Vegetable and sugar-beet growers want to stop spraying whole fields to kill scattered weeds. They need a solar-powered field robot that drives along the crop rows by itself, finds each weed and puts a small dose of herbicide on that plant alone. It carries two different liquids, and either can be dosed anywhere in the strip it covers.

It works unattended on tilled soil, in sun, dust and rain. Row spacing differs from farm to farm, and the grower changes the setting with hand tools. Between fields it is lifted on to a trailer by a loader, in one piece and with full tanks. If the power fails, two people must be able to push it off the field. A bystander must be able to stop it with an emergency stop to ISO 13850.

The first customers will take a dozen robots a year, so money tied up in tooling has to stay small.

| Need | Target or limit |
|---|---|
| Volume | 12 a year |
| Build cost, parts and labour | 25,000 euros at most |
| Treated strip | 2 m wide |
| Crop | up to 250 mm tall, rows 350 to 700 mm apart |
| Dose placement | within 20 mm of the weed |
| Treatment rate | 4,000 weeds an hour |
| Mean working speed | 0.4 m/s |
| Liquids | two, 15 litres each |
| Solar power; system voltage | 380 W; 24 V |
| Running time | 12 hours in daylight |
| Slope | 10 % on tilled soil, tanks full |
| Dry mass | 130 kg |
| Size on the trailer | 2.5 m long, 2.5 m wide, 1.6 m high |
| Protection of electrics | IP54 |

## Design

**What the field asks**

At 130 kg dry and 30 kg of liquid, a 10 % slope takes about 160 N, and rolling on tilled soil may take as much again. I design for these loads at the soil: 600 N down on any wheel, 345 N of peak drive and 300 N sideways on a driven wheel, and on a trailing wheel caught in a furrow 600 N fore and aft or 490 N sideways.

**Putting a dose within 20 mm**

A fixed spray bar needs a nozzle every 40 mm: 50 valves across 2 m for each liquid, 100 in all. Moving nozzles need one valve per liquid on each carrier, so I choose parallel (delta) arms, whose motors stay on the frame. Two arms sharing 4,000 weeds an hour have 1.8 s for each.

One arm for the whole strip would reach 1000 sideways. With ball joints that swing 40 degrees, its rods would be 1000 / sin 40° = 1556 mm long, more than the 1115 mm from shoulder to soil. Two deltas, 535 either side of the middle, manage with 845 mm rods. At the middle of the strip these lean asin(535/845) = 39.3 degrees, which leaves the joints almost nothing in hand.

The left delta is the right one turned through 180 degrees and set 200 further forward. With the upper arms level, the two inner elbows cross the middle line 840 apart, so they pass each other.

**A roof that is also the chassis**

Two standard 190 W panels, 1640 x 992, give the 380 W. Laid crosswise they make a roof only 1640 wide, and the wheels would need outriggers. Laid lengthwise with a 140 mm seam they fit a deck of 2200 x 1700, which covers the arms' bases and carries the legs directly.

The frame is TIG-welded 6061 tube, 50 deep. At twelve a year castings would not repay their patterns, so the cost limit leads to sawn tube, laser-cut plate and a welding jig.

**Legs that move with the rows**

Each leg sits in a welded bracket on three M8 screws in slots. Slackened, it slides along the cross members: the front track runs from 1800 to 2110, the rear from 900 to 1400. The screws enter solid bosses welded through both walls of the tube. Peak drive puts 345 N x 1.19 m = 410 N m on a front bracket; over the 290 mm between its screws that is 1.4 kN.

The front legs are 50 x 50 x 2.5 tube. At the bracket's foot the moment is 345 N x 0.8 m = 276 N m, or 39 MPa; the side load and the wheel's offset bring another 43 MPa, 82 in all at a corner of the tube. The rear legs are 40 x 40 x 2; a caster held at 600 N, with 600 N of weight on it 285 mm behind the leg, puts 480 + 171 = 651 N m there, or 177 MPa. Plain 6061-T6, which yields at about 240 MPa, takes that, but metal softened by a weld, at about 115, would not. So each rear leg is bolted in its bracket, and bonded and pinned on its caster housing.

**Two driven wheels, two casters**

Four driven wheels would double the gearmotors and their drives. Two at the front steer by their speed difference, with casters behind. Each gearmotor gives 40 N m rated on a 232 mm tyre radius: 2 x 40 / 0.232 = 345 N. At its 112 degrees a second the wheel makes 0.45 m/s.

The motor lies in a round housing in line with the wheel. Its shaft drives a hub shaft on two 6205 bearings, so the reducer carries no wheel load. With 600 N down and 300 N sideways the outer bearing sees about 3.1 kN, against a static rating of 7.8 kN.

An 8 mm cross bolt joins hub and shaft. At 80 N m it carries 4 kN on each side, 80 MPa in shear. Pulled out, it lets the wheel turn free of the braked motor, and the robot can be pushed.

**Shoulders and carriers**

Each shoulder has a 70 W servo with a 36 to 1 reducer: 6 N m rated, 15 N m peak, 500 degrees a second. A move across a metre in 0.6 s should ask about 8 N m, an estimate still to be tested. Even 15 N m is only 31 N at the elbow, 490 out. Rods leaning 39.3 degrees add 25 N sideways, which puts 25 x 490 / 20 = 0.6 kN on each of the two 6004 bearings; rated 5 kN static, they are ample. The upper arms are 25 mm aluminium tube and the rods bought carbon tube, to keep the moving mass low. Parked at 300, the carriers hold their nozzle tips about 280 above the soil, over the crop.

**Seeing ahead, travelling low**

A camera under the deck would need an 80 degree view to cover 2 m, and would look into shade. On a mast at 2.2 m, tilted 28 degrees forward, about 44 degrees is enough, and it looks some 1.2 m ahead of itself. The mast folds back into the seam between the panels, and a pin in reamed holes returns the camera to its place.

**Making a dozen a year**

- Frame, brackets, front legs: sawn or laser cut, welded, powder coated. Rear legs: sawn, drilled, powder coated. Threads are cut after welding, and glued holes are masked.
- Shafts, drive housings, wheel hubs: turned. Caster housings, shoulder blocks, arm hubs and carrier plates: milled.
- Covers and camera hood: sintered PA12, without moulds.
- Covers of the delta bases: vacuum-formed ASA over one tool, with draft.
- Trays, cradles and the stop buttons' brackets: laser-cut and bent 5052.

Panels, wheels, gearmotors, ball joints, tanks, pumps, valves, stop buttons, enclosure and electronic units are bought.

**Wires and hoses**

The wheel leads run inside the front legs and hang in a loop for the track setting. Hoses and valve cables follow one upper arm to each carrier, tied along it, with free loops at shoulder, elbow and wrist that bend without twisting. A four-core cable runs over the frame from one stop button to the next. The control box sheds up to 45 W; 25 m³ of air an hour carries that off with a rise of 45 / 8.4 = 5.4 K.

**Building and servicing it**

Weld and coat the frame, brackets and front legs. Build each delta base on the bench and screw it up from below; fit carriers and rods, then legs, wheels, control box, tanks, pumps and the stop buttons under the rails. Lay the cables, then panels, seam strip and mast. The control box's electronics come out downward on one plate. The front canister slides out forward; the rear tank is filled through the seam.

**Check against the brief**

- Volume: met by processes without costly tooling.
- Build cost: not costed. Sawn tube, laser-cut plate, sintered covers and only two driven wheels serve it, but parts and labour must be added up against the 25,000 euros before release.
- Strip of 2 m: not shown yet. The rods use 39.3 of the 40 degrees I assume for the joints, so their maker must confirm that swing, or the rods must grow.
- Crop height: met. Parked at 300, the carriers are about 30 mm clear; with the upper arms level they rise to about 500, if wheels sink in.
- Rows 350 to 700: the track settings suit them and need only a 6 mm hex key, but the narrow end is missed in a tall crop, and is to be tested in a low one. A front wheel with its drive is 310 wide, which at 350 leaves only 20 mm a side to the line of stems, for leaves and steering error together. A crop 250 mm tall fills those 20 mm with leaves, even with the legs set to centre that width, so a shorter gearmotor and a narrower tyre have to be worked out, at a cost in grip. Over a crop under 150 mm the drive passes clear, 232 - 54 = 178 up. There the 150 mm tyre is centred instead, at a front track of 6 x 350 = 2100, and has 100 mm a side.
- Placement and treatment rate: to be tested.
- Following rows and finding weeds: camera, satellite receiver and computer are in the model, their software isn't; it has to be written and tried in the field.
- Speed: to be tested. The wheels reach 0.45 m/s, which leaves about a tenth for slip on tilled soil.
- Liquids: met, 2 x 15 litres. Each carrier has a valve for either, so both go wherever the arms reach.
- Solar power and voltage: met, 380 W and 24 V.
- Twelve hours: to be tested. The 512 Wh battery only bridges cloud, and at rated load the robot draws 37 A, about 950 W, against 380 W in full sun. So a day's mean draw and the panels' yield have to be worked out first.
- Slope: to be tested. At 173 kg full, 345 N leaves 175 N for rolling, and the front tyres, once narrowed for 350 mm rows, must still find that grip.
- Dry mass: missed. The parts add up to about 143.4 kg. Panels without glass, at most 7 kg each instead of 14, must bring that to 129.4; their price and stiffness have to be worked out. Whether the 0.6 kg left cover a stiffer rear bracket is still to be checked.
- Trailer size: met. About 2.23 m long with casters trailing, 2.26 m wide at the widest track, about 1.39 m high with the mast folded.
- IP54: to be tested as assembled; the fan and filters are rated IP55. The pumps, valves, pressure sensors, the panels' junction boxes and the control box's two switches have no rating specified, and must be ordered with one.
- Lifting: two eyes, each rated 340 kg on a straight pull, for 173 kg; slanting slings and the frame are to be tested.
- Pushing: the wheels run free with the cross bolts out; the effort is to be tested.
- Emergency stop: four buttons in series, each with two contacts that each stop the motors. The one in front can't be reached from behind, so the rear rail and the middle of each side rail, away from the elbows that swing out under it, carry one as well. The rear tank and the sliding brackets fill the middle of the rear rail, so its button hangs near the right corner, outside the caster. Conformity is to be tested.

The brackets are the weak spots. At the narrowest track, 300 N outward would put about 207 MPa in a front head plate 8 thick, and welded 6061-T6 yields at about 115 MPa. So that plate is 12 thick, which brings it to 207 x (8 / 12)² = 92 MPa. Peak drive can come on top, and the stress from both together is still to be calculated. A caster caught sideways puts about 130 MPa on weld toes, more than those 115, and gives way by up to 18 mm. Both need a load test. A folding leg could bring the deck down on someone pushing: a stiffer rear bracket has to be worked out first, and will add mass.

Open points, not yet in the model that follows:

- A stiffer rear bracket: no robot is released without it.
- Lighter panels and a narrower front drive: the brief isn't met until they are in, so they hold up release too.

design.py (build123d, millimetres) builds the pieces and their assembly, and ends with product, the parts list, where each made piece names the folder of its shop programs. Its other words: bodies: what moves as one, the first standing still; joins: how the copies of a body hold; joints: a tree, each at 0 in the pose drawn; flexible: thin and springy; stops: copies that meet at the end of a range; loops: pins that close a linkage; rolls: how it runs on the floor; springs: their two ends; cables: drawn only; order: each copy with the way it comes from, and how far; show: about six seconds of the product at work; along: threaded on before the wire is fixed; carries: the load of its use; yearly: how many are made in a year; spec: the ratings, loads, sizes and flows of such a product; drives: what moves each axis; tools: tool points with their payload. Part 1 of 4:

FILE: design.py
"""Solar weeding robot: a deck of two panels on four legs, two driven wheels, two casters, a camera mast and two delta arms that spray."""

import math
from collections import defaultdict

from build123d import *


# Deck frame: +x is forward, +y is left
DECK_L, DECK_W, DECK_Z = 1700, 2200, 1190  # DECK_Z is its underside
BEAM, CROSS_WALL, THIN_WALL, NARROW = 50, 2.5, 2, 25
DECK_TOP = DECK_Z + BEAM
RAIL_X, SIDE_Y = (DECK_L - BEAM) / 2, (DECK_W - BEAM) / 2
BEAM_X = 535  # the two cross beams, under the panel clamps
BEAM_L, SPINE_L, STRINGER_L, BEARER_L = DECK_W - 2 * BEAM, 2 * BEAM_X - BEAM, RAIL_X - BEAM_X - BEAM, SIDE_Y - BEAM  # inner members
STRINGER_X, HANGER_PITCH = (RAIL_X + BEAM_X) / 2, 100  # the trays in the front bay have screws in the beam, and this far ahead of it
BOX_HANGER_X = RAIL_X - HANGER_PITCH  # the middle stringer lies end for end, so that the control box's weight hangs between its screws
EYE_Y, EYE_BOSS_D = -36, 24  # the eyes turn 3 clear of the seam's wall; shimmed to stand fore and aft, they leave room for the folded mast
LEG_BOSS_D, BOSS_PLAY = 30, 0.2
RIVET_NUT_D, RIVET_NUT_L = 9, 15  # M6
TRACK_SLOT = 9  # in the legs' head plates, for M8 screws

# Panels and seam
PANEL_L, PANEL_W, PANEL_H, PANEL_LIP = 1640, 992, 35, 10  # a standard 60-cell frame
PANEL_X, PANEL_GAP, JUNCTION_X = 8, 140, 690
PANEL_Y = (PANEL_GAP + PANEL_W) / 2
PANEL_STOP = PANEL_L / 2 + 5.5  # from a panel's middle to the screw whose head stops each end
CLAMP_GAP, CLAMP_T = 2, 3  # a clamp stands on its heel and on the panel, with this gap under its screw
STRIP_T, STRIP_W, STRIP_LIP, STRIP_BEND = 1.5, 136, 13, 2
SEAM_SEAL, FOAM_SQUEEZE = (9, 3), 1 / 3  # foam tape under the strip's lips
STRIP_HOLE, GROMMET_D, COAX_D = (460, -45), 16, 3  # passes the antenna's three leads with their plugs
ANTENNA_AT, ANTENNA_H = (556, -330), 15

# Leg brackets
PLATE_T, HEAD_T, CHEEK_T, WEB_T, WEB_H = 6, 8, 4, 3, 72
FRONT_HEAD_T = 12  # the front head plates bend most, at the narrowest track
BRACKET_Z = 797  # underside of the rear foot plates
FOOT_TOP, HEAD_Z = BRACKET_Z + PLATE_T, DECK_Z - HEAD_T
BRACKET_H = HEAD_Z - FOOT_TOP
FRONT_DROP = FRONT_HEAD_T - HEAD_T  # the front brackets hang this much lower, under their thicker head plates
STRUT = 25
STRUT_VENT_D = 6  # in the foot plate under each strut: it vents the closing weld, and drains the tube
LEG_PLAY = 0.5  # a side; the powder coats leave 0.68 in all, of which tube and laser may take 0.5
SLEEVE_HOLE, SLEEVE_D, SLEEVE_PROUD = 14, 13.9, 0.1  # the legs' bolts clamp through sleeves, which lie in masked holes and end level with the coat

# Front legs; places on a bracket are from the leg's axis, with +y outward
FRONT_X, FRONT_Y, FRONT_LEG = 575, 895, 50
FRONT_TRAVEL = (-105, 50)  # track setting of each leg
FRONT_CHEEK = (-27, 55)
FORE_STRUT = ((76, 18), (190, 26))  # foot and head
FORE_WEB_GAP = 0.9  # the strut's rear face lies a little askew to the web
CORNER_STRUT = ((76, -19), (190, -150))
FRONT_STRUT = ((0, -85), (0, -280))
FRONT_CLAMPS = [(BEAM_X - FRONT_X, 20), (BEAM_X - FRONT_X, -240), (RAIL_X - FRONT_X, -60)]
FRONT_BOLTS, FRONT_BOLT_X = (1000, 1120), -12  # heights; they lie behind the leg's middle, and leave a way of 27 x 45 ahead of their sleeves
LEG_CABLE_X, LEG_CABLE_HOLE, WHEEL_CABLE_D = 9, 24, 9  # in line with that way, for the motor lead's plug of 21

# Wheel drive; places along its axis are from the leg's middle, outward
WHEEL_R, TYRE_W, TYRE_RIB_R, WHEEL_AT = 232, 150, 181, 110
RIM_R, RIM_SEAT_R, RIM_WELL_R, RIM_W, RIM_T = 143, 125, 108, 114, 2.5  # ten-inch rim
WHEEL_PCD, WHEEL_PILOT, DISC_T, LUGS, LUG_H = 115, 75, 3, 18, 15
HOUSING_D, HOUSING_BORE, HOUSING_FROM, HOUSING_TO, HOUSING_PCD = 100, 80, -113, 50, 90
HOUSING_CABLE_HOLE, DRAIN_D, DRAIN_AT = 30, 5, -50  # inside the leg, and in the housing's underside
CAP_D, CAP_H = 108, 12
WHEEL_BEARING, WHEEL_SEAL = (25, 52, 15), (25, 40, 7)  # 6205 and a lip seal
WHEEL_MOTOR_AT, WHEEL_MOTOR_PCD, WHEEL_MOTOR_SHAFT, WHEEL_PILOT_L = 27, 70, 16, 5
END_FLOAT = 0.4  # between the motor's pilot and the inner bearing
WHEEL_BEARINGS_AT = (WHEEL_MOTOR_AT + WHEEL_PILOT_L + END_FLOAT, 69)
CARRIER_FLANGE_T, CARRIER_NOSE_D, CARRIER_END = 12, 64, 94
HUB_FROM, HUB_FACE, HUB_D, HUB_T, HUB_BORE, HUB_PLAY = 96, 117, 140, 10, 20, 0.2  # behind the rim
HUB_NOSE_FROM, HUB_NOSE_D, HUB_TO = 121, 29.5, 142
DRIVE_BOLT_AT, DRIVE_BOLT_D, DRIVE_BOLT_L = 131, 8, 30  # a cross bolt drives the hub; with it out, the wheel runs free and the robot can be pushed
CLIP_GROOVE, CLIP_T = 19, 1.2  # DIN 471

# Rear legs and casters
REAR_Y, REAR_LEG, RAKE = 500, 40, 8
REAR_TRAVEL = (-50, 200)  # track setting of each leg
CASTER_R, CASTER_W, TRAIL, DROP = 190, 100, 235, 145  # the axle lies TRAIL behind the swivel's axis and DROP under its housing
SWIVEL_X, SWIVEL_Z, SWIVEL_L = -838, CASTER_R + DROP, 110  # the swivel stands upright under the raked leg
KNEE_Z = SWIVEL_Z + SWIVEL_L
SPIGOT, SPIGOT_L = REAR_LEG - 2 * THIN_WALL - 0.3, 80  # bonded in the leg: the trail's 140 N m puts 1.4 MPa on the glue and 38 on the unwelded tube
KNEE_PIN_D, KNEE_PIN_AT = 6, 30  # a spring pin through leg and spigot, where the bending is nil
REAR_X = SWIVEL_X + (HEAD_Z - KNEE_Z) * math.tan(math.radians(RAKE))  # the leg's head
REAR_LEG_L = (HEAD_Z - KNEE_Z) / math.cos(math.radians(RAKE))
REAR_FOOT_X = -(BRACKET_H + PLATE_T / 2) * math.tan(math.radians(RAKE))  # where the leg passes the foot plate
REAR_STRUT = ((-40, -78), (10, -212))
REAR_CLAMPS = [(-RAIL_X - REAR_X, 150), (-RAIL_X - REAR_X, -120), (-BEAM_X - REAR_X, 75)]
REAR_BOLTS = (450, 685)  # up the leg
RIB, CROSS_RIB_X, CROSS_RIB_L = 40, 152, 250  # tubes on the head plate, between rail and beam
SIDE_RIB_X, SIDE_RIB_Y, SIDE_RIB_L = -24, -15, 420  # middle and length of the tube beside the rear rail
LOWER_BUSH, UPPER_BUSH, UPPER_BUSH_AT, BUSH_FLANGE = (25, 28, 20), (20, 23, 20), 76, (35, 1.5)  # dry plain bushes: bore, outside and length
KEEPER_Z, KEEPER_GROOVE = 50, (19, 8)  # a screw's tip in this groove keeps the stem in
BOSS_D, BOSS_BORE, BOSS_FROM, BOSS_TO = 40, 22, -52, -4
FORK_T, FORK_W, FORK_EYE_R = 5, 116, 21  # FORK_W is inside
CASTER_BEARING, CASTER_HUB_L = (20, 42, 12), 76  # 6004
CASTER_RIM_R, CASTER_SEAT_R, CASTER_RIM_W, CASTER_RIB_R, SPOKES = 120, 104, 60, 159, 12  # eight-inch rim

# Delta arms: the left one is the right one turned through 180 degrees
DELTAS = {"right": (-130, -535, 0), "left": (70, 535, 180)}
CARRIERS = {"right": (388, -518, 298), "left": (567, 580, 272)}
HOME = [(x, y, 300) for x, y, _ in DELTAS.values()]  # where they wait while the track is set
DELTA_Y = DELTAS["left"][1]
SHOULDER_Z, SHOULDER_R, UPPER_ARM, ROD, WRIST_R, PAIR = 1115, 150, 490, 845, 55, 100
DELTA_Z = DECK_Z - PLATE_T  # underside of the delta plates
SWING = (-4, 95)  # of an upper arm, down from level
DELTA_PLATE_R, DELTA_RING_R, DELTA_HUB_R, DELTA_SPOKE, DELTA_SCREWS = 244, 210, 88, (-22, 64), (200, 110)
TUB_D, TUB_Z, TUB_TOP, TUB_T, TUB_CORNER, TUB_DRAFT = 510, 1075, 1188, 2.75, 46, 3  # the wall is what a 4 mm sheet thins to
TUB_SLOT_W, TUB_SLOT_FROM = 46, 105  # for the arms
# Shoulder; places along its axis are from the arm's middle
BLOCK_W, BLOCK_FROM, BLOCK_TO, BLOCK_FOOT_W = 52, 14, 60, 16
BLOCK_UP, BLOCK_DOWN, BLOCK_MID = DELTA_Z - SHOULDER_Z, SHOULDER_Z - TUB_Z - TUB_T, (BLOCK_FROM + BLOCK_TO) / 2
BLOCK_SCREWS = [(-17, BLOCK_MID), (17, BLOCK_MID)]
BLOCK_DOWELS = [(0, BLOCK_MID - 13), (0, BLOCK_MID + 13)]
DOWEL_SLIP_HOLE = 5.1  # the dowels are tight in the block, and slip into the delta plate
SHOULDER_BEARING, SHOULDER_SEAL, SHOULDER_BEARINGS_AT = (20, 42, 12), (20, 35, 7), (22, 42)  # 6004 and a lip seal
WAVE_WASHER = (35, 41.6, 0.5, 2)  # bore, outside, sheet and working height; it preloads the bearings
SERVO_SCREW_PITCH, SERVO_SHAFT, SERVO_PILOT_L = 40, 12, 4
SENSOR_AT, BUFFER_AT = 30, 76  # out from the shoulder's axis
POST_D, POST_H, BUFFER_D, BUFFER_H = 24, 30, 30, 20  # the arm meets the buffer just past its swing, 1.5 degrees before any metal
SERVO_DRIVE, SERVO_DRIVE_SCREWS = (110, 110, 32), [(a * 45, b * 45) for a in (-1, 1) for b in (-1, 1)]
ARM, ARM_WALL, ARM_FROM, ARM_PAST, ARM_BOLT_AT = 25, 1.5, 24, 20, 46
ARM_HUB_D, ARM_HUB_W, ARM_HUB_L, ARM_HUB_BORE = 34, 21.8, 66, 14
BAR_D, BALL_D, STUD_REACH = 10, 10, 13  # STUD_REACH is from the stud's seat to the ball's centre
BAR_L = PAIR - 2 * STUD_REACH
ROD_D, ROD_BORE, CUP_D, CUP_L, CUP_SPIGOT, SPRING_AT = 8, 6, 16, 44, 20, 32
# Nozzle carrier
NOZZLE_PLATE_T, NOZZLE_FLOOR, NOZZLE_POCKET_D, LUG_W = 8, 3.5, 84, 12
COVER_H, COVER_WALL, COVER_SCREW_R = 64, 1.6, 48
VALVES = [(0, -16), (0, 16)]
NOZZLE_THREAD, NOZZLE_PITCH, NOZZLE_L = 9.73, 0.907, 14  # G1/8
VALVE_STUB, NOZZLE_SOCKET, NOZZLE_SEAL_T = 12, 8, 1
VALVE_Z = NOZZLE_FLOOR - NOZZLE_PLATE_T / 2
NOZZLE_Z = VALVE_Z - VALVE_STUB - 0.8 * NOZZLE_SEAL_T + NOZZLE_SOCKET  # the valve screws into the plate, and the nozzle draws up on its seal, clear of the plate
VALVE_TOP, COIL_D, VALVE_LEAD = 80, 22, (24, 0)

# Mast and camera
MAST, MAST_WALL, MAST_X, PIVOT_Z, MAST_TAIL, MAST_TOP = 25, 2, 863, 1256, 96, 2230
LOCK_DROP, MAST_GAP, MAST_FOLD = 81, 27.6, 88.8  # the pin lies under the pivot
PIN_D, PIVOT_SHOULDER = 8, 40  # lock pin and shoulder screw
MAST_PAD_X, MAST_PAD, MAST_PAD_FLOOR, MAST_PAD_SEAT = -17, (40, 44, 36), 20, 6  # a rubber clip that takes the folded mast next to the hood
MAST_CABLE_X = 7.5  # the camera's cable passes in front of the bolts
NECK, NECK_L, NECK_BOLTS = 33, 65, (-52, -14)
HOOD_MOUTH, HOOD_TILT, HOOD_WALL = (75, -16), 28, 2.5  # the mouth's middle, from the mast's top
HOOD = [(44, 0), (48, 19), (50, 51), (47, 85), (39, 114), (25, 140), (0, 155)]  # radius, and distance from the mouth
BEZEL_D, BEZEL_T, WINDOW_D, WINDOW_T = 86, 4, 40, 2
HOOD_BORE, HOOD_FLANGE_T, BEZEL_SCREW_R, GASKET_T, BEZEL_LIP = 60, 3, 35.5, 2, 1.4  # the bezel's lip stops the squeeze of its foam gasket
CAMERA_POSTS, CAMERA_AT = 28, 36

# Control box; places in it are from the middle of its roof
BOX_X, BOX_L, BOX_W, BOX_H, LID_H, BOX_CORNER = 658, 300, 380, 86, 26, 6
BOX_T, BOX_ROOF, BOX_POST, LID_SEAT = 3, 4, 16, 6  # walls, the posts in its corners, and the lid under its screws' heads
LID_SCREWS = [(a * (BOX_L / 2 - 10), b * (BOX_W / 2 - 10)) for a in (-1, 1) for b in (-1, 1)]
BOX_SCREWS = [(BEAM_X - BOX_X, -120), (BEAM_X - BOX_X, 120), (BOX_HANGER_X - BOX_X, 0)]
STOP_AT, ISOLATOR_AT, SWITCH_HOLE = (-140, -32), (100, -58), 22.3
CAMERA_GLAND, GLAND_THREAD = (-50, -26), 16
ENTRY_Y, ENTRY_Z, ENTRY, ENTRY_CUT, ENTRY_SCREWS = 102, -70, (138, 26, 15), (108, 18), 124  # two split frames in the rear wall let the leads in with their plugs
LANES, LANE_PITCH = {"inner": 7, "second": 7, "sensor": 4, "pump": 5, "valves": 4, "panel": 6, "delta": 11, "wheel": WHEEL_CABLE_D}, 13  # their cables from the middle outward
LANE_AT = {lane: (k - (len(LANES) - 1) / 2) * LANE_PITCH for k, lane in enumerate(LANES)}
MOUNT, MOUNT_Z, MOUNT_NOTCH = (276, 356, 2), -13, (72, 117)  # the plate that carries the electronics comes out downward, past the two switches
MOUNT_SCREWS = [(x, side * y) for x, y in ((-130, 135), (128, 90)) for side in (-1, 1)]
UNITS = {  # middles, size and pitch of the two screws, under that plate
    "Vision computer": ([(-80, -57)], (106, 110, 45), 70),
    "Solar charger": ([(-80, 57)], (106, 110, 40), 70),
    "Wheel drive": ([(-80, -146), (-80, 146)], (80, 58, 26), 40),
    "Receiver": ([(25, -147)], (80, 55, 24), 50),
}
# The box sheds 45 W at most; 25 m3 of air an hour, in through the lid and out through the roof, keep it within 6 K of the air outside
FAN_AT, FAN, FAN_DUCT, FAN_PITCH = (25, 140), (90, 36), 76, 71.5  # side and height; it stands dry under the left panel
INLET_AT, INLET, INLET_DUCT, INLET_PITCH, INLET_FLANGE = (-75, 0), (124, 10), 112, 105, 3  # under the computer and the charger
BOARD_AT, BOARD_L, BOARD_W, BOARD_T, STANDOFF = (50, 0), 130, 220, 2.4, 8
BOARD_HOLES = [(x * (BOARD_L / 2 - 5), y * (BOARD_W - 10) / 6) for x in (-1, 1) for y in (-3, -1, 1, 3)]
PLUG_ROWS = {  # along the board's rear and front edges; it hangs upside down, so its +y is to the right
    -52: {"left delta": -56, "left wheel": -16, "right wheel": 16, "right delta": 56, "rear pump": 80, "front pump": 94},
    54: {"charger": -88, "computer": -55, "stop button": -16, "rear sensor": 7, "front sensor": 22, "left valves": 55, "right valves": 82},
}
BOARD_PLUGS = {"battery": (-30, 19.5 - BOARD_W / 2), "fan": (22, -99), **{name: (x, y) for x, row in PLUG_ROWS.items() for name, y in row.items()}}
POWER_PLUGS = {"left delta": 2, "left wheel": 1, "right wheel": 1, "right delta": 2}  # pins for each pole

# Three more stop buttons hang under the rails; places are from the middle of their brackets' screws, with +y outward
STATION, STATION_Z, STATION_PROUD, STATION_SHEET = (68, 51), -46, 20, 3  # side and depth of the case; the mushroom stands proud of the rail, for the palm
STATION_NUTS, STATION_SCREWS, REAR_STOP_Y = (-22, 22), 40, -985  # the rear one lies outside the widest rear track
STATION_FACE = BEAM / 2 + STATION_PROUD - 39  # the mushroom's top is 39 from the case
STATION_BACK = STATION_FACE - STATION[1]

# Tanks, battery and pumps
TANK, TANK_CORNER, TANK_NECK_Y = (425, 216, 190), 35, 62  # 15 litres; the front tank is a canister on its side
TANK_TAIL = 25  # the canister is this much longer at its base, for the room that its handle takes
TANK_BASE = TANK[0] / 2 + TANK_TAIL  # from the cradle's middle
TANK_Y = -335  # the front tank lies under the front beam, and slides out forward to be filled
FILLER_D, FILLER_CAP_D, FILLER_NECK, FILLER_THREAD = 45, 52, 22, 16  # the rear tank stays in, and is filled through the seam
COCK_THREAD, COCK_PITCH, COCK_BOSS = 16.66, 1.337, 10  # G3/8, for the rear tank's drain and outlet
STOPCOCK_BALL_AT, STOPCOCK_L, STOPCOCK_BORE = 16, 50, 6  # it shuts the rear tank while the strainer is cleaned
GAUGE_BEHIND, GAUGE_D, GAUGE_THREAD, GAUGE_PITCH = 55, 36, 26.44, 1.814  # a float gauge in G3/4, read in the seam behind the filler
TRAY_T, CRADLE_W, CRADLE_DEPTH, CRADLE_SCREW_Y, CRADLE_L, FLANGE_EDGE = 2, 220, 204, 125, 290, 13
REAR_CRADLE_DEPTH, REAR_CRADLE_L, REAR_CRADLE_SCREW = 147, 220, 80
CRADLE_LEDGE, STRAP_W, STRAP_T, STRAP_X, STRAP_Y = 60, 25, 1.2, 70, 88
TIE_T, TIE_W, TIE_FROM, TIE_SCREW, STOP_H = 3, 42, 102, (130, 94), 50  # two ties join the front cradle's ledges, and the rear one stops the tank
BATTERY, BATTERY_X, BATTERY_Y, BATTERY_SCREW_Y = (290, 167, 77), 590, 309, 100
BATTERY_DEPTH = BATTERY[2] + TRAY_T + 4
PUMP_PLATE, PUMP_PLATE_X, PUMP_PLATE_SCREW, PUMP_Y = (400, 260, 3), -30, 120, -95
PUMP_SET = {"Strainer": (155, 0, 30), "Pump": (10, 0, 70), "Accumulator": (-20, 60, 40), "Manifold": (-145, 0, 30)}  # place along and across the row, and pitch of the two screws
STRINGERS = [TANK_Y - CRADLE_SCREW_Y, TANK_Y + CRADLE_SCREW_Y, 0, BATTERY_Y - BATTERY_SCREW_Y, BATTERY_Y + BATTERY_SCREW_Y]

# Standard sizes
PITCH = {3: 0.5, 4: 0.7, 5: 0.8, 6: 1, 8: 1.25, 10: 1.5, 12: 1.75}
CLEAR = {3: 3.4, 4: 4.5, 5: 5.5, 6: 6.6, 8: 9, 10: 11}
CAP_HEAD = {3: (5.5, 2.5), 4: (7, 3), 5: (8.5, 4), 6: (10, 5), 8: (13, 6)}  # ISO 4762: diameter, key
BUTTON_HEAD = {4: (7.6, 2.2, 2.5), 6: (10.5, 3.3, 4), 8: (14, 4.4, 5)}  # ISO 7380: diameter, height, key
HEX_HEAD = {8: (13, 5.3), 10: (16, 6.4)}  # ISO 4017: across flats, height
LOCK_NUT = {4: (7, 3.2, 5), 6: (10, 5.2, 7), 8: (13, 6.8, 9.2)}  # across flats, hexagon's height, whole height
KEYWAY = {4: (2.5, 1.8), 5: (3, 2.3)}  # DIN 6885: depth in the shaft and in the hub
ARM_KEY, SERVO_KEY, MOTOR_KEY = (5, 16), (4, 20), (5, 28)  # width, length
RELIEF_W = 3  # a groove at the blind end of a keyway, into which the slotting tool runs out
EDGE = 0.5  # lead-in chamfer
SEAT_PLAY, JOURNAL_GRIP = 0.01, 0.01  # a spindle's outer rings slide in their seat (H7), and its journals are this much over the bore (k5)
PRESS_GRIP, RUNNING_PLAY = 0.06, 0.05  # of plastic on metal, and of a shaft that turns in its bore
PILOT_PLAY, WELD_PLAY = 0.06, 0.2  # a pilot is this much under its bore; more where the bore has been near a weld
DRILL_POINT = 0.3  # of the diameter, at 118 degrees

UP, DOWN = (Align.CENTER, Align.CENTER, Align.MIN), (Align.CENTER, Align.CENTER, Align.MAX)
X, Y, Z = Vector(1, 0, 0), Vector(0, 1, 0), Vector(0, 0, 1)


# ---------------------------------------------------------------- Sketches and holes that pieces share


def outline(corners, radius=0, plane=Plane.XY):
    """A polygon with round corners; a corner's third number is a radius of its own."""
    with BuildSketch() as flat:
        with BuildLine():
            Polyline([c[:2] for c in corners], close=True)
        make_face()
        for corner in corners:
            if r := (corner[2] if len(corner) > 2 else radius):
                fillet(flat.vertices().sort_by_distance((*corner[:2], 0))[0], r)
    face = flat.face()
    return plane * (face if face.normal_at().Z > 0 else -face)


def contour(*corners):
    """Half the section of a turned piece, as (radius, z), from corners (diameter, z) or (diameter, z, chamfer)."""
    spots, points = [Vector(c[0] / 2, c[1]) for c in corners], []
    for k, (corner, spot) in enumerate(zip(corners, spots)):
        near = (spots[k - 1], spots[(k + 1) % len(spots)])
        points += [spot + (other - spot).normalized() * corner[2] for other in near] if len(corner) > 2 else [spot]
    return [(p.X, p.Y) for p in points]


def half_section(points):
    return outline(points, plane=Plane.XZ)


def ring(bore, outside, start, end, edge=EDGE):
    return contour((bore, start, edge), (outside, start, edge), (outside, end, edge), (bore, end, edge))


def folded(line, thickness, radius, plane=Plane.XY):
    """The section of a sheet that is bent along this centre line."""
    spots = [Vector(*p) for p in line]
    ways = [(b - a).normalized() for a, b in zip(spots, spots[1:])]
    sides = {1: [], -1: []}
    for k, spot in enumerate(spots):
        before, after = ways[max(k - 1, 0)], ways[min(k, len(ways) - 1)]
        turn, across = before.cross(after).Z, Z.cross(before + after) / (1 + before.dot(after))
        for side, corners in sides.items():
            corner = spot + across * (side * thickness / 2)
            corners.append((corner.X, corner.Y, 0 if abs(turn) < 1e-6 else radius + thickness * (turn * side < 0)))
    return outline(sides[-1] + sides[1][::-1], plane=plane)


def tube_section(width, height, wall, plane=Plane.YZ):
    with BuildSketch(plane) as section:
        RectangleRounded(width, height, min(wall, 2))
        Rectangle(width - 2 * wall, height - 2 * wall, mode=Mode.SUBTRACT)
    return section.sketch


def polar(radius, count, start=0):
    return [(radius * math.cos(a), radius * math.sin(a)) for a in (math.radians(start + 360 * k / count) for k in range(count))]


def hole(at, along, d, depth, **more):
    """A drilled hole, with "ream" or "countersink" if it has one."""
    return {"at": tuple(at), "along": tuple(along), "d": d, "depth": depth, **more}


def tapped(at, along, m, depth, pitch=None):
    """A tapped hole, drilled three pitches deeper than its thread."""
    lead = pitch or PITCH[m]
    return hole(at, along, round(m - lead + 0.001, 1), round(depth + 3 * lead, 1), tap=m, tap_depth=depth, **({"pitch": pitch} if pitch else {}))


def reamed(at, along, d, depth):
    return hole(at, along, d - 0.2, depth, ream=d)


def hole_section(h):
    d, depth = h.get("ream", h["d"]), h["depth"]
    mouth = [(h["tap"], 0), (h["tap"], h["tap_depth"]), (d, h["tap_depth"])] if "tap" in h else [(d, 0)]
    if "countersink" in h:
        mouth = [(h["countersink"], 0), (d, (h["countersink"] - d) / 2)]
    return contour((0, 0), *mouth, (d, depth), (0, depth + DRILL_POINT * d))


def bores(holes):
    """What the drills and taps take away."""
    return [Plane(h["at"], z_dir=h["along"]) * Solid.revolve(half_section(hole_section(h)), 360, Axis.Z) for h in holes]


def rivet_nut_hole(x, side, y=0):
    """In the top (1) or the underside (-1) of a frame member."""
    return hole((x, y, side * BEAM / 2), (0, 0, -side), RIVET_NUT_D, 6, countersink=RIVET_NUT_D + 1)


def boss_hole(x, d):
    """Through both walls of a frame member."""
    return hole((x, 0, BEAM / 2), -Z, d, BEAM + 2)


def keyway(bore, key):
    """A hub's keyway: its width, and how far it reaches from the axis."""
    return key[0], bore / 2 + KEYWAY[key[0]][1]


def keyway_section(bore, key, z):
    width, reach = keyway(bore, key)
    return outline([(0, -width / 2), (reach, -width / 2), (reach, width / 2), (0, width / 2)], plane=Plane.XY.offset(z))


def relief(bore, key, mouth, way):
    """The groove that ends a socket's keyway: diameter, start and end. The socket runs up (way 1) or down (way -1) from its mouth."""
    end = mouth + way * (key[1] + 2)
    return 2 * keyway(bore, key)[1] + 0.8, *sorted((end, end + way * RELIEF_W))


def key_seat(shaft, key, z):
    """The floor of a shaft's key seat, on its +x side."""
    with BuildSketch(Plane((shaft / 2 - KEYWAY[key[0]][0], 0, z), x_dir=Z, z_dir=X)) as seat:
        SlotOverall(key[1], key[0])
    return seat.sketch


# ---------------------------------------------------------------- Deck frame


def clamp_holes(clamps, leg_y):
    """For the bosses of the left and the right leg bracket, in one cross member."""
    return [boss_hole(side * (leg_y + y), LEG_BOSS_D) for _, y in clamps for side in (-1, 1)]


def stop_holes(end):
    """For the screws at the panels' front (1) or rear (-1) ends."""
    return [rivet_nut_hole(side * PANEL_Y, 1, y=RAIL_X - PANEL_STOP - end * PANEL_X) for side in (-1, 1)]


EYE_HOLE = boss_hole(EYE_Y, EYE_BOSS_D)
CRADLE_HOLES = [rivet_nut_hole(side * REAR_CRADLE_SCREW, -1) for side in (-1, 1)]
HANGER_HOLES = [rivet_nut_hole(y, -1) for y in [*filter(None, STRINGERS), BOX_SCREWS[0][1], BOX_SCREWS[1][1]]]
FRAME = {  # each member lies along its own x: length, width, wall, mitred, holes
    "Side rail": (DECK_L, BEAM, THIN_WALL, True, [*(rivet_nut_hole(side * BEAM_X, 1) for side in (-1, 1)), *(rivet_nut_hole(x, -1) for x in STATION_NUTS)]),
    "Front rail": (DECK_W, BEAM, CROSS_WALL, True, stop_holes(1) + clamp_holes(FRONT_CLAMPS[2:], FRONT_Y)),
    "Rear rail": (DECK_W, BEAM, CROSS_WALL, True, stop_holes(-1) + CRADLE_HOLES + clamp_holes(REAR_CLAMPS[:2], REAR_Y) + [rivet_nut_hole(x - REAR_STOP_Y, -1) for x in STATION_NUTS]),
    "Front beam": (BEAM_L, BEAM, CROSS_WALL, False, [EYE_HOLE, rivet_nut_hole(-EYE_Y, 1), *HANGER_HOLES, *clamp_holes(FRONT_CLAMPS[:2], FRONT_Y)]),
    "Rear beam": (BEAM_L, BEAM, CROSS_WALL, False, [EYE_HOLE, rivet_nut_hole(-EYE_Y, 1), *CRADLE_HOLES, *clamp_holes(REAR_CLAMPS[2:], REAR_Y)]),
    "Spine": (SPINE_L, BEAM, THIN_WALL, False, [rivet_nut_hole(MAST_PAD_X, 1), *(rivet_nut_hole(PUMP_PLATE_X + side * PUMP_PLATE_SCREW, -1) for side in (-1, 1))]),
    "Bearer": (BEARER_L, NARROW, THIN_WALL, False, [rivet_nut_hole(DELTA_Y - SIDE_Y / 2 + side * DELTA_SCREWS[1], -1) for side in (-1, 1)]),
    "Stringer": (STRINGER_L, NARROW, THIN_WALL, False, [rivet_nut_hole(BEAM_X + HANGER_PITCH - STRINGER_X, -1)]),
}


def frame_member(name):
    length, width, wall, mitred, holes = FRAME[name]
    with BuildPart() as member:
        extrude(tube_section(width, BEAM, wall), length / 2, both=True)
        if mitred:  # the long side is -y
            extrude(outline([(-length / 2, -BEAM / 2), (length / 2, -BEAM / 2), (length / 2 - BEAM, BEAM / 2), (BEAM - length / 2, BEAM / 2)]), BEAM, both=True, mode=Mode.INTERSECT)
        add(bores(holes), mode=Mode.SUBTRACT)
    return member.part


def make_side_rail():
    return frame_member("Side rail")


def make_front_rail():
    return frame_member("Front rail")


def make_rear_rail():
    return frame_member("Rear rail")


def make_front_beam():
    return frame_member("Front beam")


def make_rear_beam():
    return frame_member("Rear beam")


def make_spine():
    return frame_member("Spine")


def make_bearer():
    return frame_member("Bearer")


def make_stringer():
    return frame_member("Stringer")


EYE_BOSS, LEG_BOSS = (  # the chamfers take the welds, which are dressed flush
    contour((0, -BEAM), (d - BOSS_PLAY, -BEAM, CROSS_WALL), (d - BOSS_PLAY, 0, CROSS_WALL), (0, 0)) for d in (EYE_BOSS_D, LEG_BOSS_D))
EYE_BOSS_HOLES, LEG_BOSS_HOLES = [tapped((0, 0, 0), -Z, 12, 24)], [tapped((0, 0, -BEAM), Z, 8, 24)]


def make_eye_boss():
    with BuildPart() as boss:
        revolve(half_section(EYE_BOSS), Axis.Z)
        add(bores(EYE_BOSS_HOLES), mode=Mode.SUBTRACT)
    return boss.part


def make_leg_boss():
    with BuildPart() as boss:
        revolve(half_section(LEG_BOSS), Axis.Z)
        add(bores(LEG_BOSS_HOLES), mode=Mode.SUBTRACT)
    return boss.part


MAST_CHEEK_HOLES = [reamed((0, y, PLATE_T), -Z, PIN_D, PLATE_T + 2) for y in (0, -LOCK_DROP)]  # close fits bring the camera back to its place


def make_mast_cheek():
    back, front, margin = DECK_L / 2 - MAST_X, 23, 18
    with BuildPart() as cheek:
        extrude(outline([(back, -LOCK_DROP - margin, 3), (front, -LOCK_DROP - margin), (front, margin), (back, margin, 3)], 12), PLATE_T)
        add(bores(MAST_CHEEK_HOLES), mode=Mode.SUBTRACT)
    return cheek.part


STRIP_LIP_Z = PANEL_H + (1 - FOAM_SQUEEZE) * SEAM_SEAL[1]


def make_seam_strip():
    """A channel between the panels; its lips press their inner edges down through foam tape, and the mast folds into it."""
    wall, lip, floor = (STRIP_W - STRIP_T) / 2, STRIP_LIP_Z + STRIP_T / 2, STRIP_T / 2
    with BuildPart() as strip:
        line = [(-wall - STRIP_LIP, lip), (-wall, lip), (-wall, floor), (wall, floor), (wall, lip), (wall + STRIP_LIP, lip)]
        extrude(folded(line, STRIP_T, STRIP_BEND, Plane.YZ.offset(PANEL_X)), PANEL_L / 2, both=True)
        for y, d in ((EYE_Y, 13), (-EYE_Y, CLEAR[6])):
            with Locations((BEAM_X, y), (-BEAM_X, y)):
                Hole(d / 2)
        with Locations((MAST_PAD_X, 0)):
            Hole(CLEAR[6] / 2)
        with Locations(STRIP_HOLE):
            Hole(GROMMET_D / 2)
        with Locations((-STRINGER_X, 0)):
            Hole(FILLER_CAP_D / 2 + 4)
        with Locations((-STRINGER_X - GAUGE_BEHIND, 0)):
            Hole(GAUGE_D / 2 + 3)
    return strip.part


# ---------------------------------------------------------------- Leg brackets and legs


def strut_lean(ends):
    """A strut's lean from upright, and the heading of that lean."""
    (x0, y0), (x1, y1) = ends
    return math.degrees(math.atan2(math.hypot(x1 - x0, y1 - y0), BRACKET_H)), math.degrees(math.atan2(y1 - y0, x1 - x0))


def strut(ends):
    """Along z from its foot, cut to lie flat on the foot plate and under the head plate."""
    lean = math.radians(strut_lean(ends)[0])
    length, rise = BRACKET_H / math.cos(lean), STRUT * math.tan(lean)
    with BuildPart() as bar:
        extrude(tube_section(STRUT, STRUT, THIN_WALL, Plane.XY.offset(-STRUT)), length + 2 * STRUT)
        extrude(outline([(-STRUT, -rise), (STRUT, rise), (STRUT, length + rise), (-STRUT, length - rise)], plane=Plane.XZ), STRUT, both=True, mode=Mode.INTERSECT)
    return bar.part


def make_fore_strut():
    return strut(FORE_STRUT)


def make_corner_strut():
    return strut(CORNER_STRUT)


def make_front_strut():
    return strut(FRONT_STRUT)


def make_rear_strut():
    return strut(REAR_STRUT)


def web(ends, leg):
    """Fills the corner between a cheek and the inner strut; x runs from the strut's foot along its lean."""
    lean, heading = map(math.radians, strut_lean(ends))
    cheek = (ends[0][1] + leg / 2 + LEG_PLAY + CHEEK_T + WEB_T / 2 * abs(math.cos(heading))) / abs(math.sin(heading))
    face = -STRUT / 2 / math.cos(lean)
    with BuildPart() as plate:
        extrude(outline([(cheek, 0), (face, 0), (face + WEB_H * math.tan(lean), WEB_H), (cheek, WEB_H)]), WEB_T)
    return plate.part


def make_front_web():
    return web(FRONT_STRUT, FRONT_LEG)


def make_rear_web():
    return web(REAR_STRUT, REAR_LEG)


def make_fore_web():
    """Carries the outer cheek's face on to the fore strut."""
    lean = math.radians(strut_lean(FORE_STRUT)[0])
    cheek, face = FRONT_CHEEK[1], FORE_STRUT[0][0] - STRUT / 2 / math.cos(lean) - FORE_WEB_GAP
    with BuildPart() as plate:
        extrude(outline([(cheek, 0), (face, 0), (face + WEB_H * math.tan(lean), WEB_H), (cheek, WEB_H)]), CHEEK_T)
    return plate.part


def track_slots(clamps, travel):
    """A bracket slides on its three screws from one end of these slots to the other."""
    with BuildSketch() as slots:
        with Locations(*[(x, y - sum(travel) / 2) for x, y in clamps]):
            SlotOverall(travel[1] - travel[0] + 8.2, TRACK_SLOT, rotation=90)
    return slots.sketch


def make_front_head_plate():
    with BuildPart() as plate:
        with BuildSketch():
            add(outline([(-60, 143), (-16, 143), (40, 62), (270, 62), (270, -135), (222, -180), (24, -180), (24, -308), (-60, -308)], 14))
            add(outline([(76, -144), (152, -144), (152, -90), (214, -90), (214, -14), (152, -14), (152, 26), (76, 26)], 14), mode=Mode.SUBTRACT)
            add(track_slots(FRONT_CLAMPS, FRONT_TRAVEL), mode=Mode.SUBTRACT)
            with Locations((LEG_CABLE_X, 0)):
                Circle(LEG_CABLE_HOLE / 2, mode=Mode.SUBTRACT)
        extrude(amount=FRONT_HEAD_T)
    return plate.part


def make_front_foot_plate():
    with BuildPart() as plate:
        with BuildSketch():
            add(outline([(-33, 35), (98, 40), (98, -40), (19, -40), (19, -105), (-19, -105), (-19, -35), (-33, -35)], 4))
            RectangleRounded(FRONT_LEG + 2 * LEG_PLAY, FRONT_LEG + 2 * LEG_PLAY, 1.5, mode=Mode.SUBTRACT)
            with Locations(FORE_STRUT[0], CORNER_STRUT[0], FRONT_STRUT[0]):
                Circle(STRUT_VENT_D / 2, mode=Mode.SUBTRACT)
        extrude(amount=PLATE_T)
    return plate.part


def make_front_cheek():
    back, front = FRONT_CHEEK
    with BuildPart() as cheek:
        extrude(outline([(back, 0), (front, 0), (front, BRACKET_H), (back, BRACKET_H)], 1), CHEEK_T)
        with Locations(*[(FRONT_BOLT_X, z - FOOT_TOP + FRONT_DROP) for z in FRONT_BOLTS]):
            Hole(CLEAR[8] / 2)
    return cheek.part


def make_rear_head_plate():
    with BuildPart() as plate:
        with BuildSketch():
            outer, inner = [(-110, 218), (2, 218), (2, 46), (104, 46), (124, 143), (219, 143)], [(219, -143), (124, -143), (104, -46), (60, -46), (36, -235), (-60, -235), (-72, -337), (-110, -337)]
            add(outline(outer + inner, 14))
            add(track_slots(REAR_CLAMPS, REAR_TRAVEL), mode=Mode.SUBTRACT)
        extrude(amount=HEAD_T)
    return plate.part


RIB_FROM = SIDE_RIB_X + RIB / 2
RIB_L = CROSS_RIB_X - RIB / 2 - RIB_FROM
RIB_VENTS = [hole((RIB_L / 2, -RIB / 2, -RIB / 4), Y, STRUT_VENT_D, RIB + 2)]  # the other two ribs close its ends


def rib(length, holes=()):
    with BuildPart() as tube:
        extrude(tube_section(RIB, RIB, THIN_WALL), length)
        if holes:
            add(bores(holes), mode=Mode.SUBTRACT)
    return tube.part


def make_rear_rib():
    """With its cross rib, it takes the leg's fore-and-aft moment from the cheeks to the screw in the rear beam."""
    return rib(RIB_L, RIB_VENTS)


def make_rear_cross_rib():
    return rib(CROSS_RIB_L)


def make_rear_side_rib():
    """Takes the leg's sideways moment from the cheeks and the strut to the two screws in the rear rail."""
    return rib(SIDE_RIB_L)


def make_rear_foot_plate():
    rake = math.radians(RAKE)
    with BuildPart() as plate:
        with BuildSketch():
            add(outline([(-84, 30), (-19, 30), (-19, -99), (-62, -99), (-66, -30), (-84, -30)], 4))
            with Locations((REAR_FOOT_X, 0)):
                RectangleRounded((REAR_LEG + 2 * LEG_PLAY) / math.cos(rake) + PLATE_T * math.tan(rake), REAR_LEG + 2 * LEG_PLAY, 1.5, mode=Mode.SUBTRACT)
            with Locations(REAR_STRUT[0]):
                Circle(STRUT_VENT_D / 2, mode=Mode.SUBTRACT)
        extrude(amount=PLATE_T)
    return plate.part


def make_rear_cheek():
    rake = math.radians(RAKE)
    with BuildPart() as cheek:
        with BuildSketch():
            add(outline([(-78, 0), (-25, 0), (92, BRACKET_H), (-64, BRACKET_H)], 1))
            add(outline([(8, 215, 3), (54, 352), (24, 352)], 5), mode=Mode.SUBTRACT)
            with Locations(*[((up - REAR_LEG_L) * math.sin(rake), BRACKET_H + (up - REAR_LEG_L) * math.cos(rake)) for up in REAR_BOLTS]):
                Circle(CLEAR[8] / 2, mode=Mode.SUBTRACT)
        extrude(amount=CHEEK_T)
    return cheek.part


FRONT_LEG_FROM, FRONT_LEG_TO = 42, HEAD_Z - FRONT_DROP - WHEEL_R  # from the wheel's axis
FRONT_LEG_HOLES = [hole((FRONT_BOLT_X, FRONT_LEG / 2, z - WHEEL_R), -Y, SLEEVE_HOLE, FRONT_LEG + 2) for z in FRONT_BOLTS]


def make_front_leg():
    with BuildPart() as leg:
        extrude(tube_section(FRONT_LEG, FRONT_LEG, CROSS_WALL, Plane.XY.offset(FRONT_LEG_FROM)), FRONT_LEG_TO - FRONT_LEG_FROM)
        Cylinder(HOUSING_D / 2, 2 * FRONT_LEG, rotation=(90, 0, 0), mode=Mode.SUBTRACT)  # coped to the drive housing
        add(bores(FRONT_LEG_HOLES), mode=Mode.SUBTRACT)
    return leg.part


KNEE_PIN_HOLE = hole((0, REAR_LEG / 2, KNEE_PIN_AT), -Y, KNEE_PIN_D, REAR_LEG + 2)
REAR_LEG_HOLES = [KNEE_PIN_HOLE, *(hole((0, REAR_LEG / 2, z), -Y, SLEEVE_HOLE, REAR_LEG + 2) for z in REAR_BOLTS)]


def make_rear_leg():
    with BuildPart() as leg:
        extrude(tube_section(REAR_LEG, REAR_LEG, THIN_WALL, Plane.XY), REAR_LEG_L + REAR_LEG)
        split(bisect_by=Plane((0, 0, REAR_LEG_L), z_dir=Z.rotate(Axis.Y, -RAKE)), keep=Keep.BOTTOM)
        add(bores(REAR_LEG_HOLES), mode=Mode.SUBTRACT)
    return leg.part


FRONT_SLEEVE, REAR_SLEEVE = (
    contour((CLEAR[8], -end), (SLEEVE_D, -end, EDGE), (SLEEVE_D, end, EDGE), (CLEAR[8], end)) for end in (FRONT_LEG / 2 + SLEEVE_PROUD, REAR_LEG / 2 + SLEEVE_PROUD))


def make_front_sleeve():
    with BuildPart() as sleeve:
        revolve(half_section(FRONT_SLEEVE), Axis.Z)
    return sleeve.part


def make_rear_sleeve():
    with BuildPart() as sleeve:
        revolve(half_section(REAR_SLEEVE), Axis.Z)
    return sleeve.part


# ---------------------------------------------------------------- Wheel drive

DRIVE_HOUSING = ring(HOUSING_BORE, HOUSING_D, HOUSING_FROM, HOUSING_TO, 1)
CARRIER_SCREWS, CAP_SCREWS, WHEEL_MOTOR_SCREWS, WHEEL_BOLTS = polar(HOUSING_PCD / 2, 6), polar(HOUSING_PCD / 2, 3, 90), polar(WHEEL_MOTOR_PCD / 2, 4, 45), polar(WHEEL_PCD / 2, 4, 45)
DRIVE_HOUSING_HOLES = [
    *(tapped((x, y, HOUSING_TO), -Z, 5, 11) for x, y in CARRIER_SCREWS),
    *(tapped((x, y, HOUSING_FROM), Z, 5, 11) for x, y in CAP_SCREWS),
    hole((0, -HOUSING_D / 2, 0), Y, HOUSING_CABLE_HOLE, 16),
    hole((0, HOUSING_D / 2, DRAIN_AT), -Y, DRAIN_D, 12),
]


def make_drive_housing():
    with BuildPart() as housing:
        revolve(half_section(DRIVE_HOUSING), Axis.Z)
        add(bores(DRIVE_HOUSING_HOLES), mode=Mode.SUBTRACT)
    return housing.part


CARRIER_FLANGE_TO, WHEEL_SHOULDER = HOUSING_TO + CARRIER_FLANGE_T, WHEEL_BEARINGS_AT[1] + WHEEL_BEARING[2]
CARRIER_SEAT, CARRIER_PILOT = WHEEL_BEARING[1] + SEAT_PLAY, HOUSING_BORE - WELD_PLAY
BEARING_CARRIER = contour(
    (CARRIER_SEAT, WHEEL_MOTOR_AT, 1), (CARRIER_PILOT, WHEEL_MOTOR_AT, 1), (CARRIER_PILOT, HOUSING_TO), (HOUSING_D, HOUSING_TO, 1), (HOUSING_D, CARRIER_FLANGE_TO, 1),
    (CARRIER_NOSE_D, CARRIER_FLANGE_TO), (CARRIER_NOSE_D, CARRIER_END, 2), (WHEEL_SEAL[1], CARRIER_END, EDGE), (WHEEL_SEAL[1], WHEEL_SHOULDER), (CARRIER_SEAT, WHEEL_SHOULDER))
BEARING_CARRIER_HOLES = [
    *(hole((x, y, CARRIER_FLANGE_TO), -Z, CLEAR[5], CARRIER_FLANGE_T + 1) for x, y in CARRIER_SCREWS),
    *(tapped((x, y, WHEEL_MOTOR_AT), Z, 5, 12) for x, y in WHEEL_MOTOR_SCREWS),
]


def make_bearing_carrier():
    with BuildPart() as carrier:
        revolve(half_section(BEARING_CARRIER), Axis.Z)
        add(bores(BEARING_CARRIER_HOLES), mode=Mode.SUBTRACT)
    return carrier.part


def geared_shaft(bearing, places, collar, seat, shoulder, end):
    """A shaft with a collar between its two bearings, and a thinner seat for a hub; the motor's end is at the first bearing."""
    d, wide, way = bearing[0] + JOURNAL_GRIP, bearing[2], math.copysign(1, places[1] - places[0])
    first, second = (place + wide / 2 for place in places)
    start, inner, outer = first - way * (wide / 2 - 0.5), first + way * wide / 2, second - way * wide / 2
    return contour((0, start), (d, start, EDGE), (d, inner), (collar, inner, EDGE), (collar, outer, EDGE), (d, outer), (d, shoulder, EDGE), (seat, shoulder), (seat, end, EDGE), (0, end))


CLIP_AT = HUB_TO + HUB_PLAY
CLIP_SLOT = (CLIP_GROOVE, CLIP_AT - 0.1, CLIP_AT + CLIP_T)
HUB_SHAFT_FROM, HUB_SHAFT_TO, HUB_SEAT = WHEEL_BEARINGS_AT[0] + 0.5, HUB_TO + 4, HUB_BORE - RUNNING_PLAY
HUB_SHAFT = geared_shaft(WHEEL_BEARING, WHEEL_BEARINGS_AT, 31, HUB_SEAT, HUB_FROM, HUB_SHAFT_TO)
MOTOR_RELIEF = relief(WHEEL_MOTOR_SHAFT, MOTOR_KEY, HUB_SHAFT_FROM, 1)
HUB_SHAFT_HOLES = [reamed((0, 0, HUB_SHAFT_FROM), Z, WHEEL_MOTOR_SHAFT, 35), hole((0, 0, HUB_SHAFT_TO), -Z, 5, 4), hole((HUB_BORE / 2, 0, DRIVE_BOLT_AT), -X, DRIVE_BOLT_D + 0.1, HUB_BORE + 2)]


def make_hub_shaft():
    with BuildPart() as shaft:
        revolve(half_section(HUB_SHAFT), Axis.Z)
        add(bores(HUB_SHAFT_HOLES), mode=Mode.SUBTRACT)
        revolve(stack(MOTOR_RELIEF), Axis.Z, mode=Mode.SUBTRACT)
        extrude(keyway_section(WHEEL_MOTOR_SHAFT, MOTOR_KEY, HUB_SHAFT_FROM), MOTOR_RELIEF[1] - HUB_SHAFT_FROM, mode=Mode.SUBTRACT)
        revolve(stack((HUB_BORE, *CLIP_SLOT[1:]), bore=CLIP_GROOVE), Axis.Z, mode=Mode.SUBTRACT)
    return shaft.part


WHEEL_HUB = contour(
    (HUB_BORE, HUB_FROM, EDGE), (40, HUB_FROM, 1), (40, HUB_FACE - HUB_T), (HUB_D, HUB_FACE - HUB_T, 1), (HUB_D, HUB_FACE, 1), (WHEEL_PILOT - 0.2, HUB_FACE),
    (WHEEL_PILOT - 0.2, HUB_NOSE_FROM, 1), (HUB_NOSE_D, HUB_NOSE_FROM), (HUB_NOSE_D, HUB_TO, 1), (HUB_BORE, HUB_TO, EDGE))
WHEEL_HUB_HOLES = [*(tapped((x, y, HUB_FACE), -Z, 10, HUB_T + 3) for x, y in WHEEL_BOLTS), hole((HUB_NOSE_D / 2, 0, DRIVE_BOLT_AT), -X, DRIVE_BOLT_D + 0.1, HUB_NOSE_D + 2)]


def make_wheel_hub():
    """It is greased, and turns on the shaft when the drive bolt is out."""
    with BuildPart() as hub:
        revolve(half_section(WHEEL_HUB), Axis.Z)
        add(bores(WHEEL_HUB_HOLES), mode=Mode.SUBTRACT)
    return hub.part


CAP_SEAT = 6  # under the screws' heads

def make_drive_cap():
    with BuildPart() as cap:
        Cylinder(CAP_D / 2, CAP_H, align=DOWN)
        fillet(cap.edges().group_by(Axis.Z)[0], 3)
        Cylinder(HOUSING_BORE / 2 - 0.3, 6, align=UP)
        chamfer(cap.edges().group_by(Axis.Z)[-1], 1)
        with Locations((0, 0, 3 - CAP_H)):
            Cylinder(HOUSING_BORE / 2 - 4, 2 * CAP_H, align=UP, mode=Mode.SUBTRACT)
        with Locations(*[Location((x, y, -CAP_H), (180, 0, 0)) for x, y in CAP_SCREWS]):
            CounterBoreHole(CLEAR[5] / 2, 4.8, CAP_H - CAP_SEAT)
    return cap.part


# ---------------------------------------------------------------- Caster

SWIVEL_TOP, SWIVEL_CLEAR = UPPER_BUSH_AT + UPPER_BUSH[2], LOWER_BUSH[0] + 1
SWIVEL_SEAT = contour(
    (0, 0), (LOWER_BUSH[1] + 2 * EDGE, 0), (LOWER_BUSH[1], EDGE), (LOWER_BUSH[1], LOWER_BUSH[2] + 1), (SWIVEL_CLEAR, LOWER_BUSH[2] + 2),
    (SWIVEL_CLEAR, UPPER_BUSH_AT - 3), (UPPER_BUSH[1] - 1, UPPER_BUSH_AT - 1), (0, UPPER_BUSH_AT - 1))
KNEE = Pos(0, 0, SWIVEL_L) * Rot(0, RAKE, 0)  # z runs up the leg from the housing's shoulder
SWIVEL_HOLES = [
    reamed((0, 0, 0), Z, UPPER_BUSH[1], SWIVEL_TOP + 0.5),
    tapped((-REAR_LEG / 2, 0, KEEPER_Z), X, 6, 12),
    {**KNEE_PIN_HOLE, "at": tuple((KNEE * Pos(0, SPIGOT / 2, KNEE_PIN_AT)).position)},
]


def spigot_section():
    return outline(polar(SPIGOT * math.sqrt(0.5), 4, 45), 2, Plane(KNEE))


def make_swivel_housing():
    """Square, of the leg's size; its shoulder and its spigot lean with the leg's rake."""
    with BuildPart() as housing:
        Box(REAR_LEG, REAR_LEG, SWIVEL_L + REAR_LEG, align=UP)
        split(bisect_by=Plane(KNEE), keep=Keep.BOTTOM)
        extrude(spigot_section(), SPIGOT_L)
        chamfer(housing.faces().sort_by(Axis.Z)[-1].edges(), 2 * EDGE)
        revolve(half_section(SWIVEL_SEAT), Axis.Z, mode=Mode.SUBTRACT)
        add(bores(SWIVEL_HOLES), mode=Mode.SUBTRACT)
    return housing.part


def collared_shaft(d, collar, start, collar_from, collar_to, end):
    return contour((0, start), (d, start, EDGE), (d, collar_from), (collar, collar_from, EDGE), (collar, collar_to, EDGE), (d, collar_to), (d, end, EDGE), (0, end))


STEM_FROM, STEM_TO, STEM_STEP = BOSS_FROM + 0.5, SWIVEL_TOP - 1, KEEPER_Z + 12
STEM_END, STEM_LOWER, STEM_UPPER = BOSS_BORE - 0.03, LOWER_BUSH[0] - RUNNING_PLAY, UPPER_BUSH[0] - RUNNING_PLAY
SWIVEL_STEM = contour(
    (0, STEM_FROM), (STEM_END, STEM_FROM, EDGE), (STEM_END, BOSS_TO), (BUSH_FLANGE[0], BOSS_TO, EDGE), (BUSH_FLANGE[0], -BUSH_FLANGE[1], EDGE), (STEM_LOWER, -BUSH_FLANGE[1]),
    (STEM_LOWER, STEM_STEP), (STEM_UPPER, STEM_STEP + 5), (STEM_UPPER, STEM_TO, 1), (0, STEM_TO))
STEM_GROOVE = (KEEPER_GROOVE[0], KEEPER_Z - KEEPER_GROOVE[1] / 2, KEEPER_Z + KEEPER_GROOVE[1] / 2)
SWIVEL_STEM_HOLES = [tapped((0, 0, STEM_FROM), Z, 10, 20)]


def make_swivel_stem():
    """Its collar carries the leg on the lower bush's flange, and closes the bore against soil."""
    with BuildPart() as stem:
        revolve(half_section(SWIVEL_STEM), Axis.Z)
        revolve(stack((LOWER_BUSH[0], *STEM_GROOVE[1:]), bore=STEM_GROOVE[0]), Axis.Z, mode=Mode.SUBTRACT)
        add(bores(SWIVEL_STEM_HOLES), mode=Mode.SUBTRACT)
    return stem.part


FORK_BOSS = contour((0, BOSS_FROM), (BOSS_D, BOSS_FROM, 1), (BOSS_D, BOSS_TO, 1), (0, BOSS_TO))
FORK_BOSS_HOLES = [{**reamed((0, 0, BOSS_TO), -Z, BOSS_BORE, BOSS_TO - BOSS_FROM + 2), "countersink": BOSS_BORE + 2 * EDGE}]


def make_fork_boss():
    with BuildPart() as boss:
        revolve(half_section(FORK_BOSS), Axis.Z)
        add(bores(FORK_BOSS_HOLES), mode=Mode.SUBTRACT)
    return boss.part


def fork_arm(side):
    """Runs forward beside the wheel, and turns in at 45 degrees to the boss."""
    y, top, bottom, touch = (FORK_W + FORK_T) / 2, BOSS_TO - 3, BOSS_FROM + 3, BOSS_D / 2 * math.sqrt(0.5)
    slope = math.degrees(math.atan2(DROP + (top + bottom) / 2, TRAIL - y - 20))
    eye = [(-TRAIL + x, -DROP + z, FORK_EYE_R - 1) for x, z in polar(FORK_EYE_R * math.sqrt(2), 4, slope + 135)[:2]]
    with BuildPart() as arm:
        extrude(folded([(-TRAIL - 2 * FORK_EYE_R, side * y), (-y, side * y), (-touch, side * touch)], FORK_T, 1.5 * FORK_T), 2 * DROP, both=True)
        extrude(outline([*eye, (-y - 16, bottom, 30), (0, bottom), (0, top), (-y - 32, top, 60)], plane=Plane.XZ), FORK_W, both=True, mode=Mode.INTERSECT)
        with Locations(Location((-TRAIL, side * y, -DROP), (90, 0, 0))):
            Hole(8.4 / 2)
    return arm.part


def make_left_fork_arm():
    return fork_arm(1)


def make_right_fork_arm():
    return fork_arm(-1)


AXLE_END, AXLE_COLLAR = FORK_W / 2 - 0.1, CASTER_HUB_L / 2 - CASTER_BEARING[2]
CASTER_AXLE = collared_shaft(CASTER_BEARING[0] + JOURNAL_GRIP, 25, -AXLE_END, -AXLE_COLLAR, AXLE_COLLAR, AXLE_END)
CASTER_AXLE_HOLES = [tapped((0, 0, side * AXLE_END), -side * Z, 8, 15) for side in (-1, 1)]
AXLE_SPACER = ring(CASTER_BEARING[0] + 0.2, 26, 0, (FORK_W - CASTER_HUB_L) / 2, 0.3)


def make_caster_axle():
    with BuildPart() as axle:
        revolve(half_section(CASTER_AXLE), Axis.Z)
        add(bores(CASTER_AXLE_HOLES), mode=Mode.SUBTRACT)
    return axle.part


def make_axle_spacer():
    with BuildPart() as spacer:
        revolve(half_section(AXLE_SPACER), Axis.Z)
    return spacer.part


# ---------------------------------------------------------------- Delta arm

THIRDS = (0, 120, 240)


def thrice(spots):
    """The same places at each of a delta's three arms."""
    return [tuple(Vector(x, y).rotate(Axis.Z, turn))[:2] for turn in THIRDS for x, y in spots]


DELTA_PLATE_SCREWS = [(a * DELTA_SCREWS[0], b * DELTA_SCREWS[1]) for a in (-1, 1) for b in (-1, 1)]
DELTA_PLATE_HOLES = [reamed((x, y, PLATE_T), -Z, DOWEL_SLIP_HOLE, PLATE_T + 2) for x, y in thrice([(SHOULDER_R + u, v) for u, v in BLOCK_DOWELS])]
SENSORS, BUFFERS = thrice([(SHOULDER_R + SENSOR_AT, 0)]), thrice([(SHOULDER_R + BUFFER_AT, 0)])


def make_delta_plate():
    """A wheel with three spokes; each spoke carries a shoulder."""
    with BuildPart() as plate:
        with BuildSketch(mode=Mode.PRIVATE) as windows:
            Circle(DELTA_RING_R)
            Circle(DELTA_HUB_R, mode=Mode.SUBTRACT)
            with PolarLocations(0, 3):
                with Locations((0, DELTA_SPOKE[0])):
                    Rectangle(DELTA_PLATE_R, DELTA_SPOKE[1] - DELTA_SPOKE[0], align=Align.MIN, mode=Mode.SUBTRACT)
            fillet(windows.vertices(), 12)
        with BuildSketch():
            Circle(DELTA_PLATE_R)
            add(windows.sketch, mode=Mode.SUBTRACT)
            Circle(18, mode=Mode.SUBTRACT)  # for the drive's supply plug
            for spots, m in ((SERVO_DRIVE_SCREWS, 4), (DELTA_PLATE_SCREWS + thrice([(SHOULDER_R + u, v) for u, v in BLOCK_SCREWS]), 6), (SENSORS + BUFFERS, 8)):
                with Locations(*spots):
                    Circle(CLEAR[m] / 2, mode=Mode.SUBTRACT)
        extrude(amount=PLATE_T)
        add(bores(DELTA_PLATE_HOLES), mode=Mode.SUBTRACT)
    return plate.part


BUFFER_POST = contour((0, 0), (POST_D, 0, EDGE), (POST_D, POST_H, EDGE), (0, POST_H))
BUFFER_POST_HOLES = [tapped((0, 0, 0), Z, 8, 13), tapped((0, 0, POST_H), -Z, 8, 13)]


def make_buffer_post():
    with BuildPart() as post:
        revolve(half_section(BUFFER_POST), Axis.Z)
        add(bores(BUFFER_POST_HOLES), mode=Mode.SUBTRACT)
    return post.part


BLOCK_SEAT, SERVO_SCREWS = SHOULDER_BEARING[1] + SEAT_PLAY, polar(SERVO_SCREW_PITCH * math.sqrt(0.5), 4, 45)
BLOCK_FACE_HOLES = [tapped((x, y, BLOCK_TO), -Z, 4, 9) for x, y in SERVO_SCREWS]
BLOCK_EDGE_HOLES = [
    *(tapped((u, -BLOCK_UP, v), Y, 6, 12) for u, v in BLOCK_SCREWS),
    *(reamed((u, -BLOCK_UP, v), Y, 5, 7) for u, v in BLOCK_DOWELS),
    tapped((0, BLOCK_DOWN, BLOCK_MID), -Y, 5, 10),
]
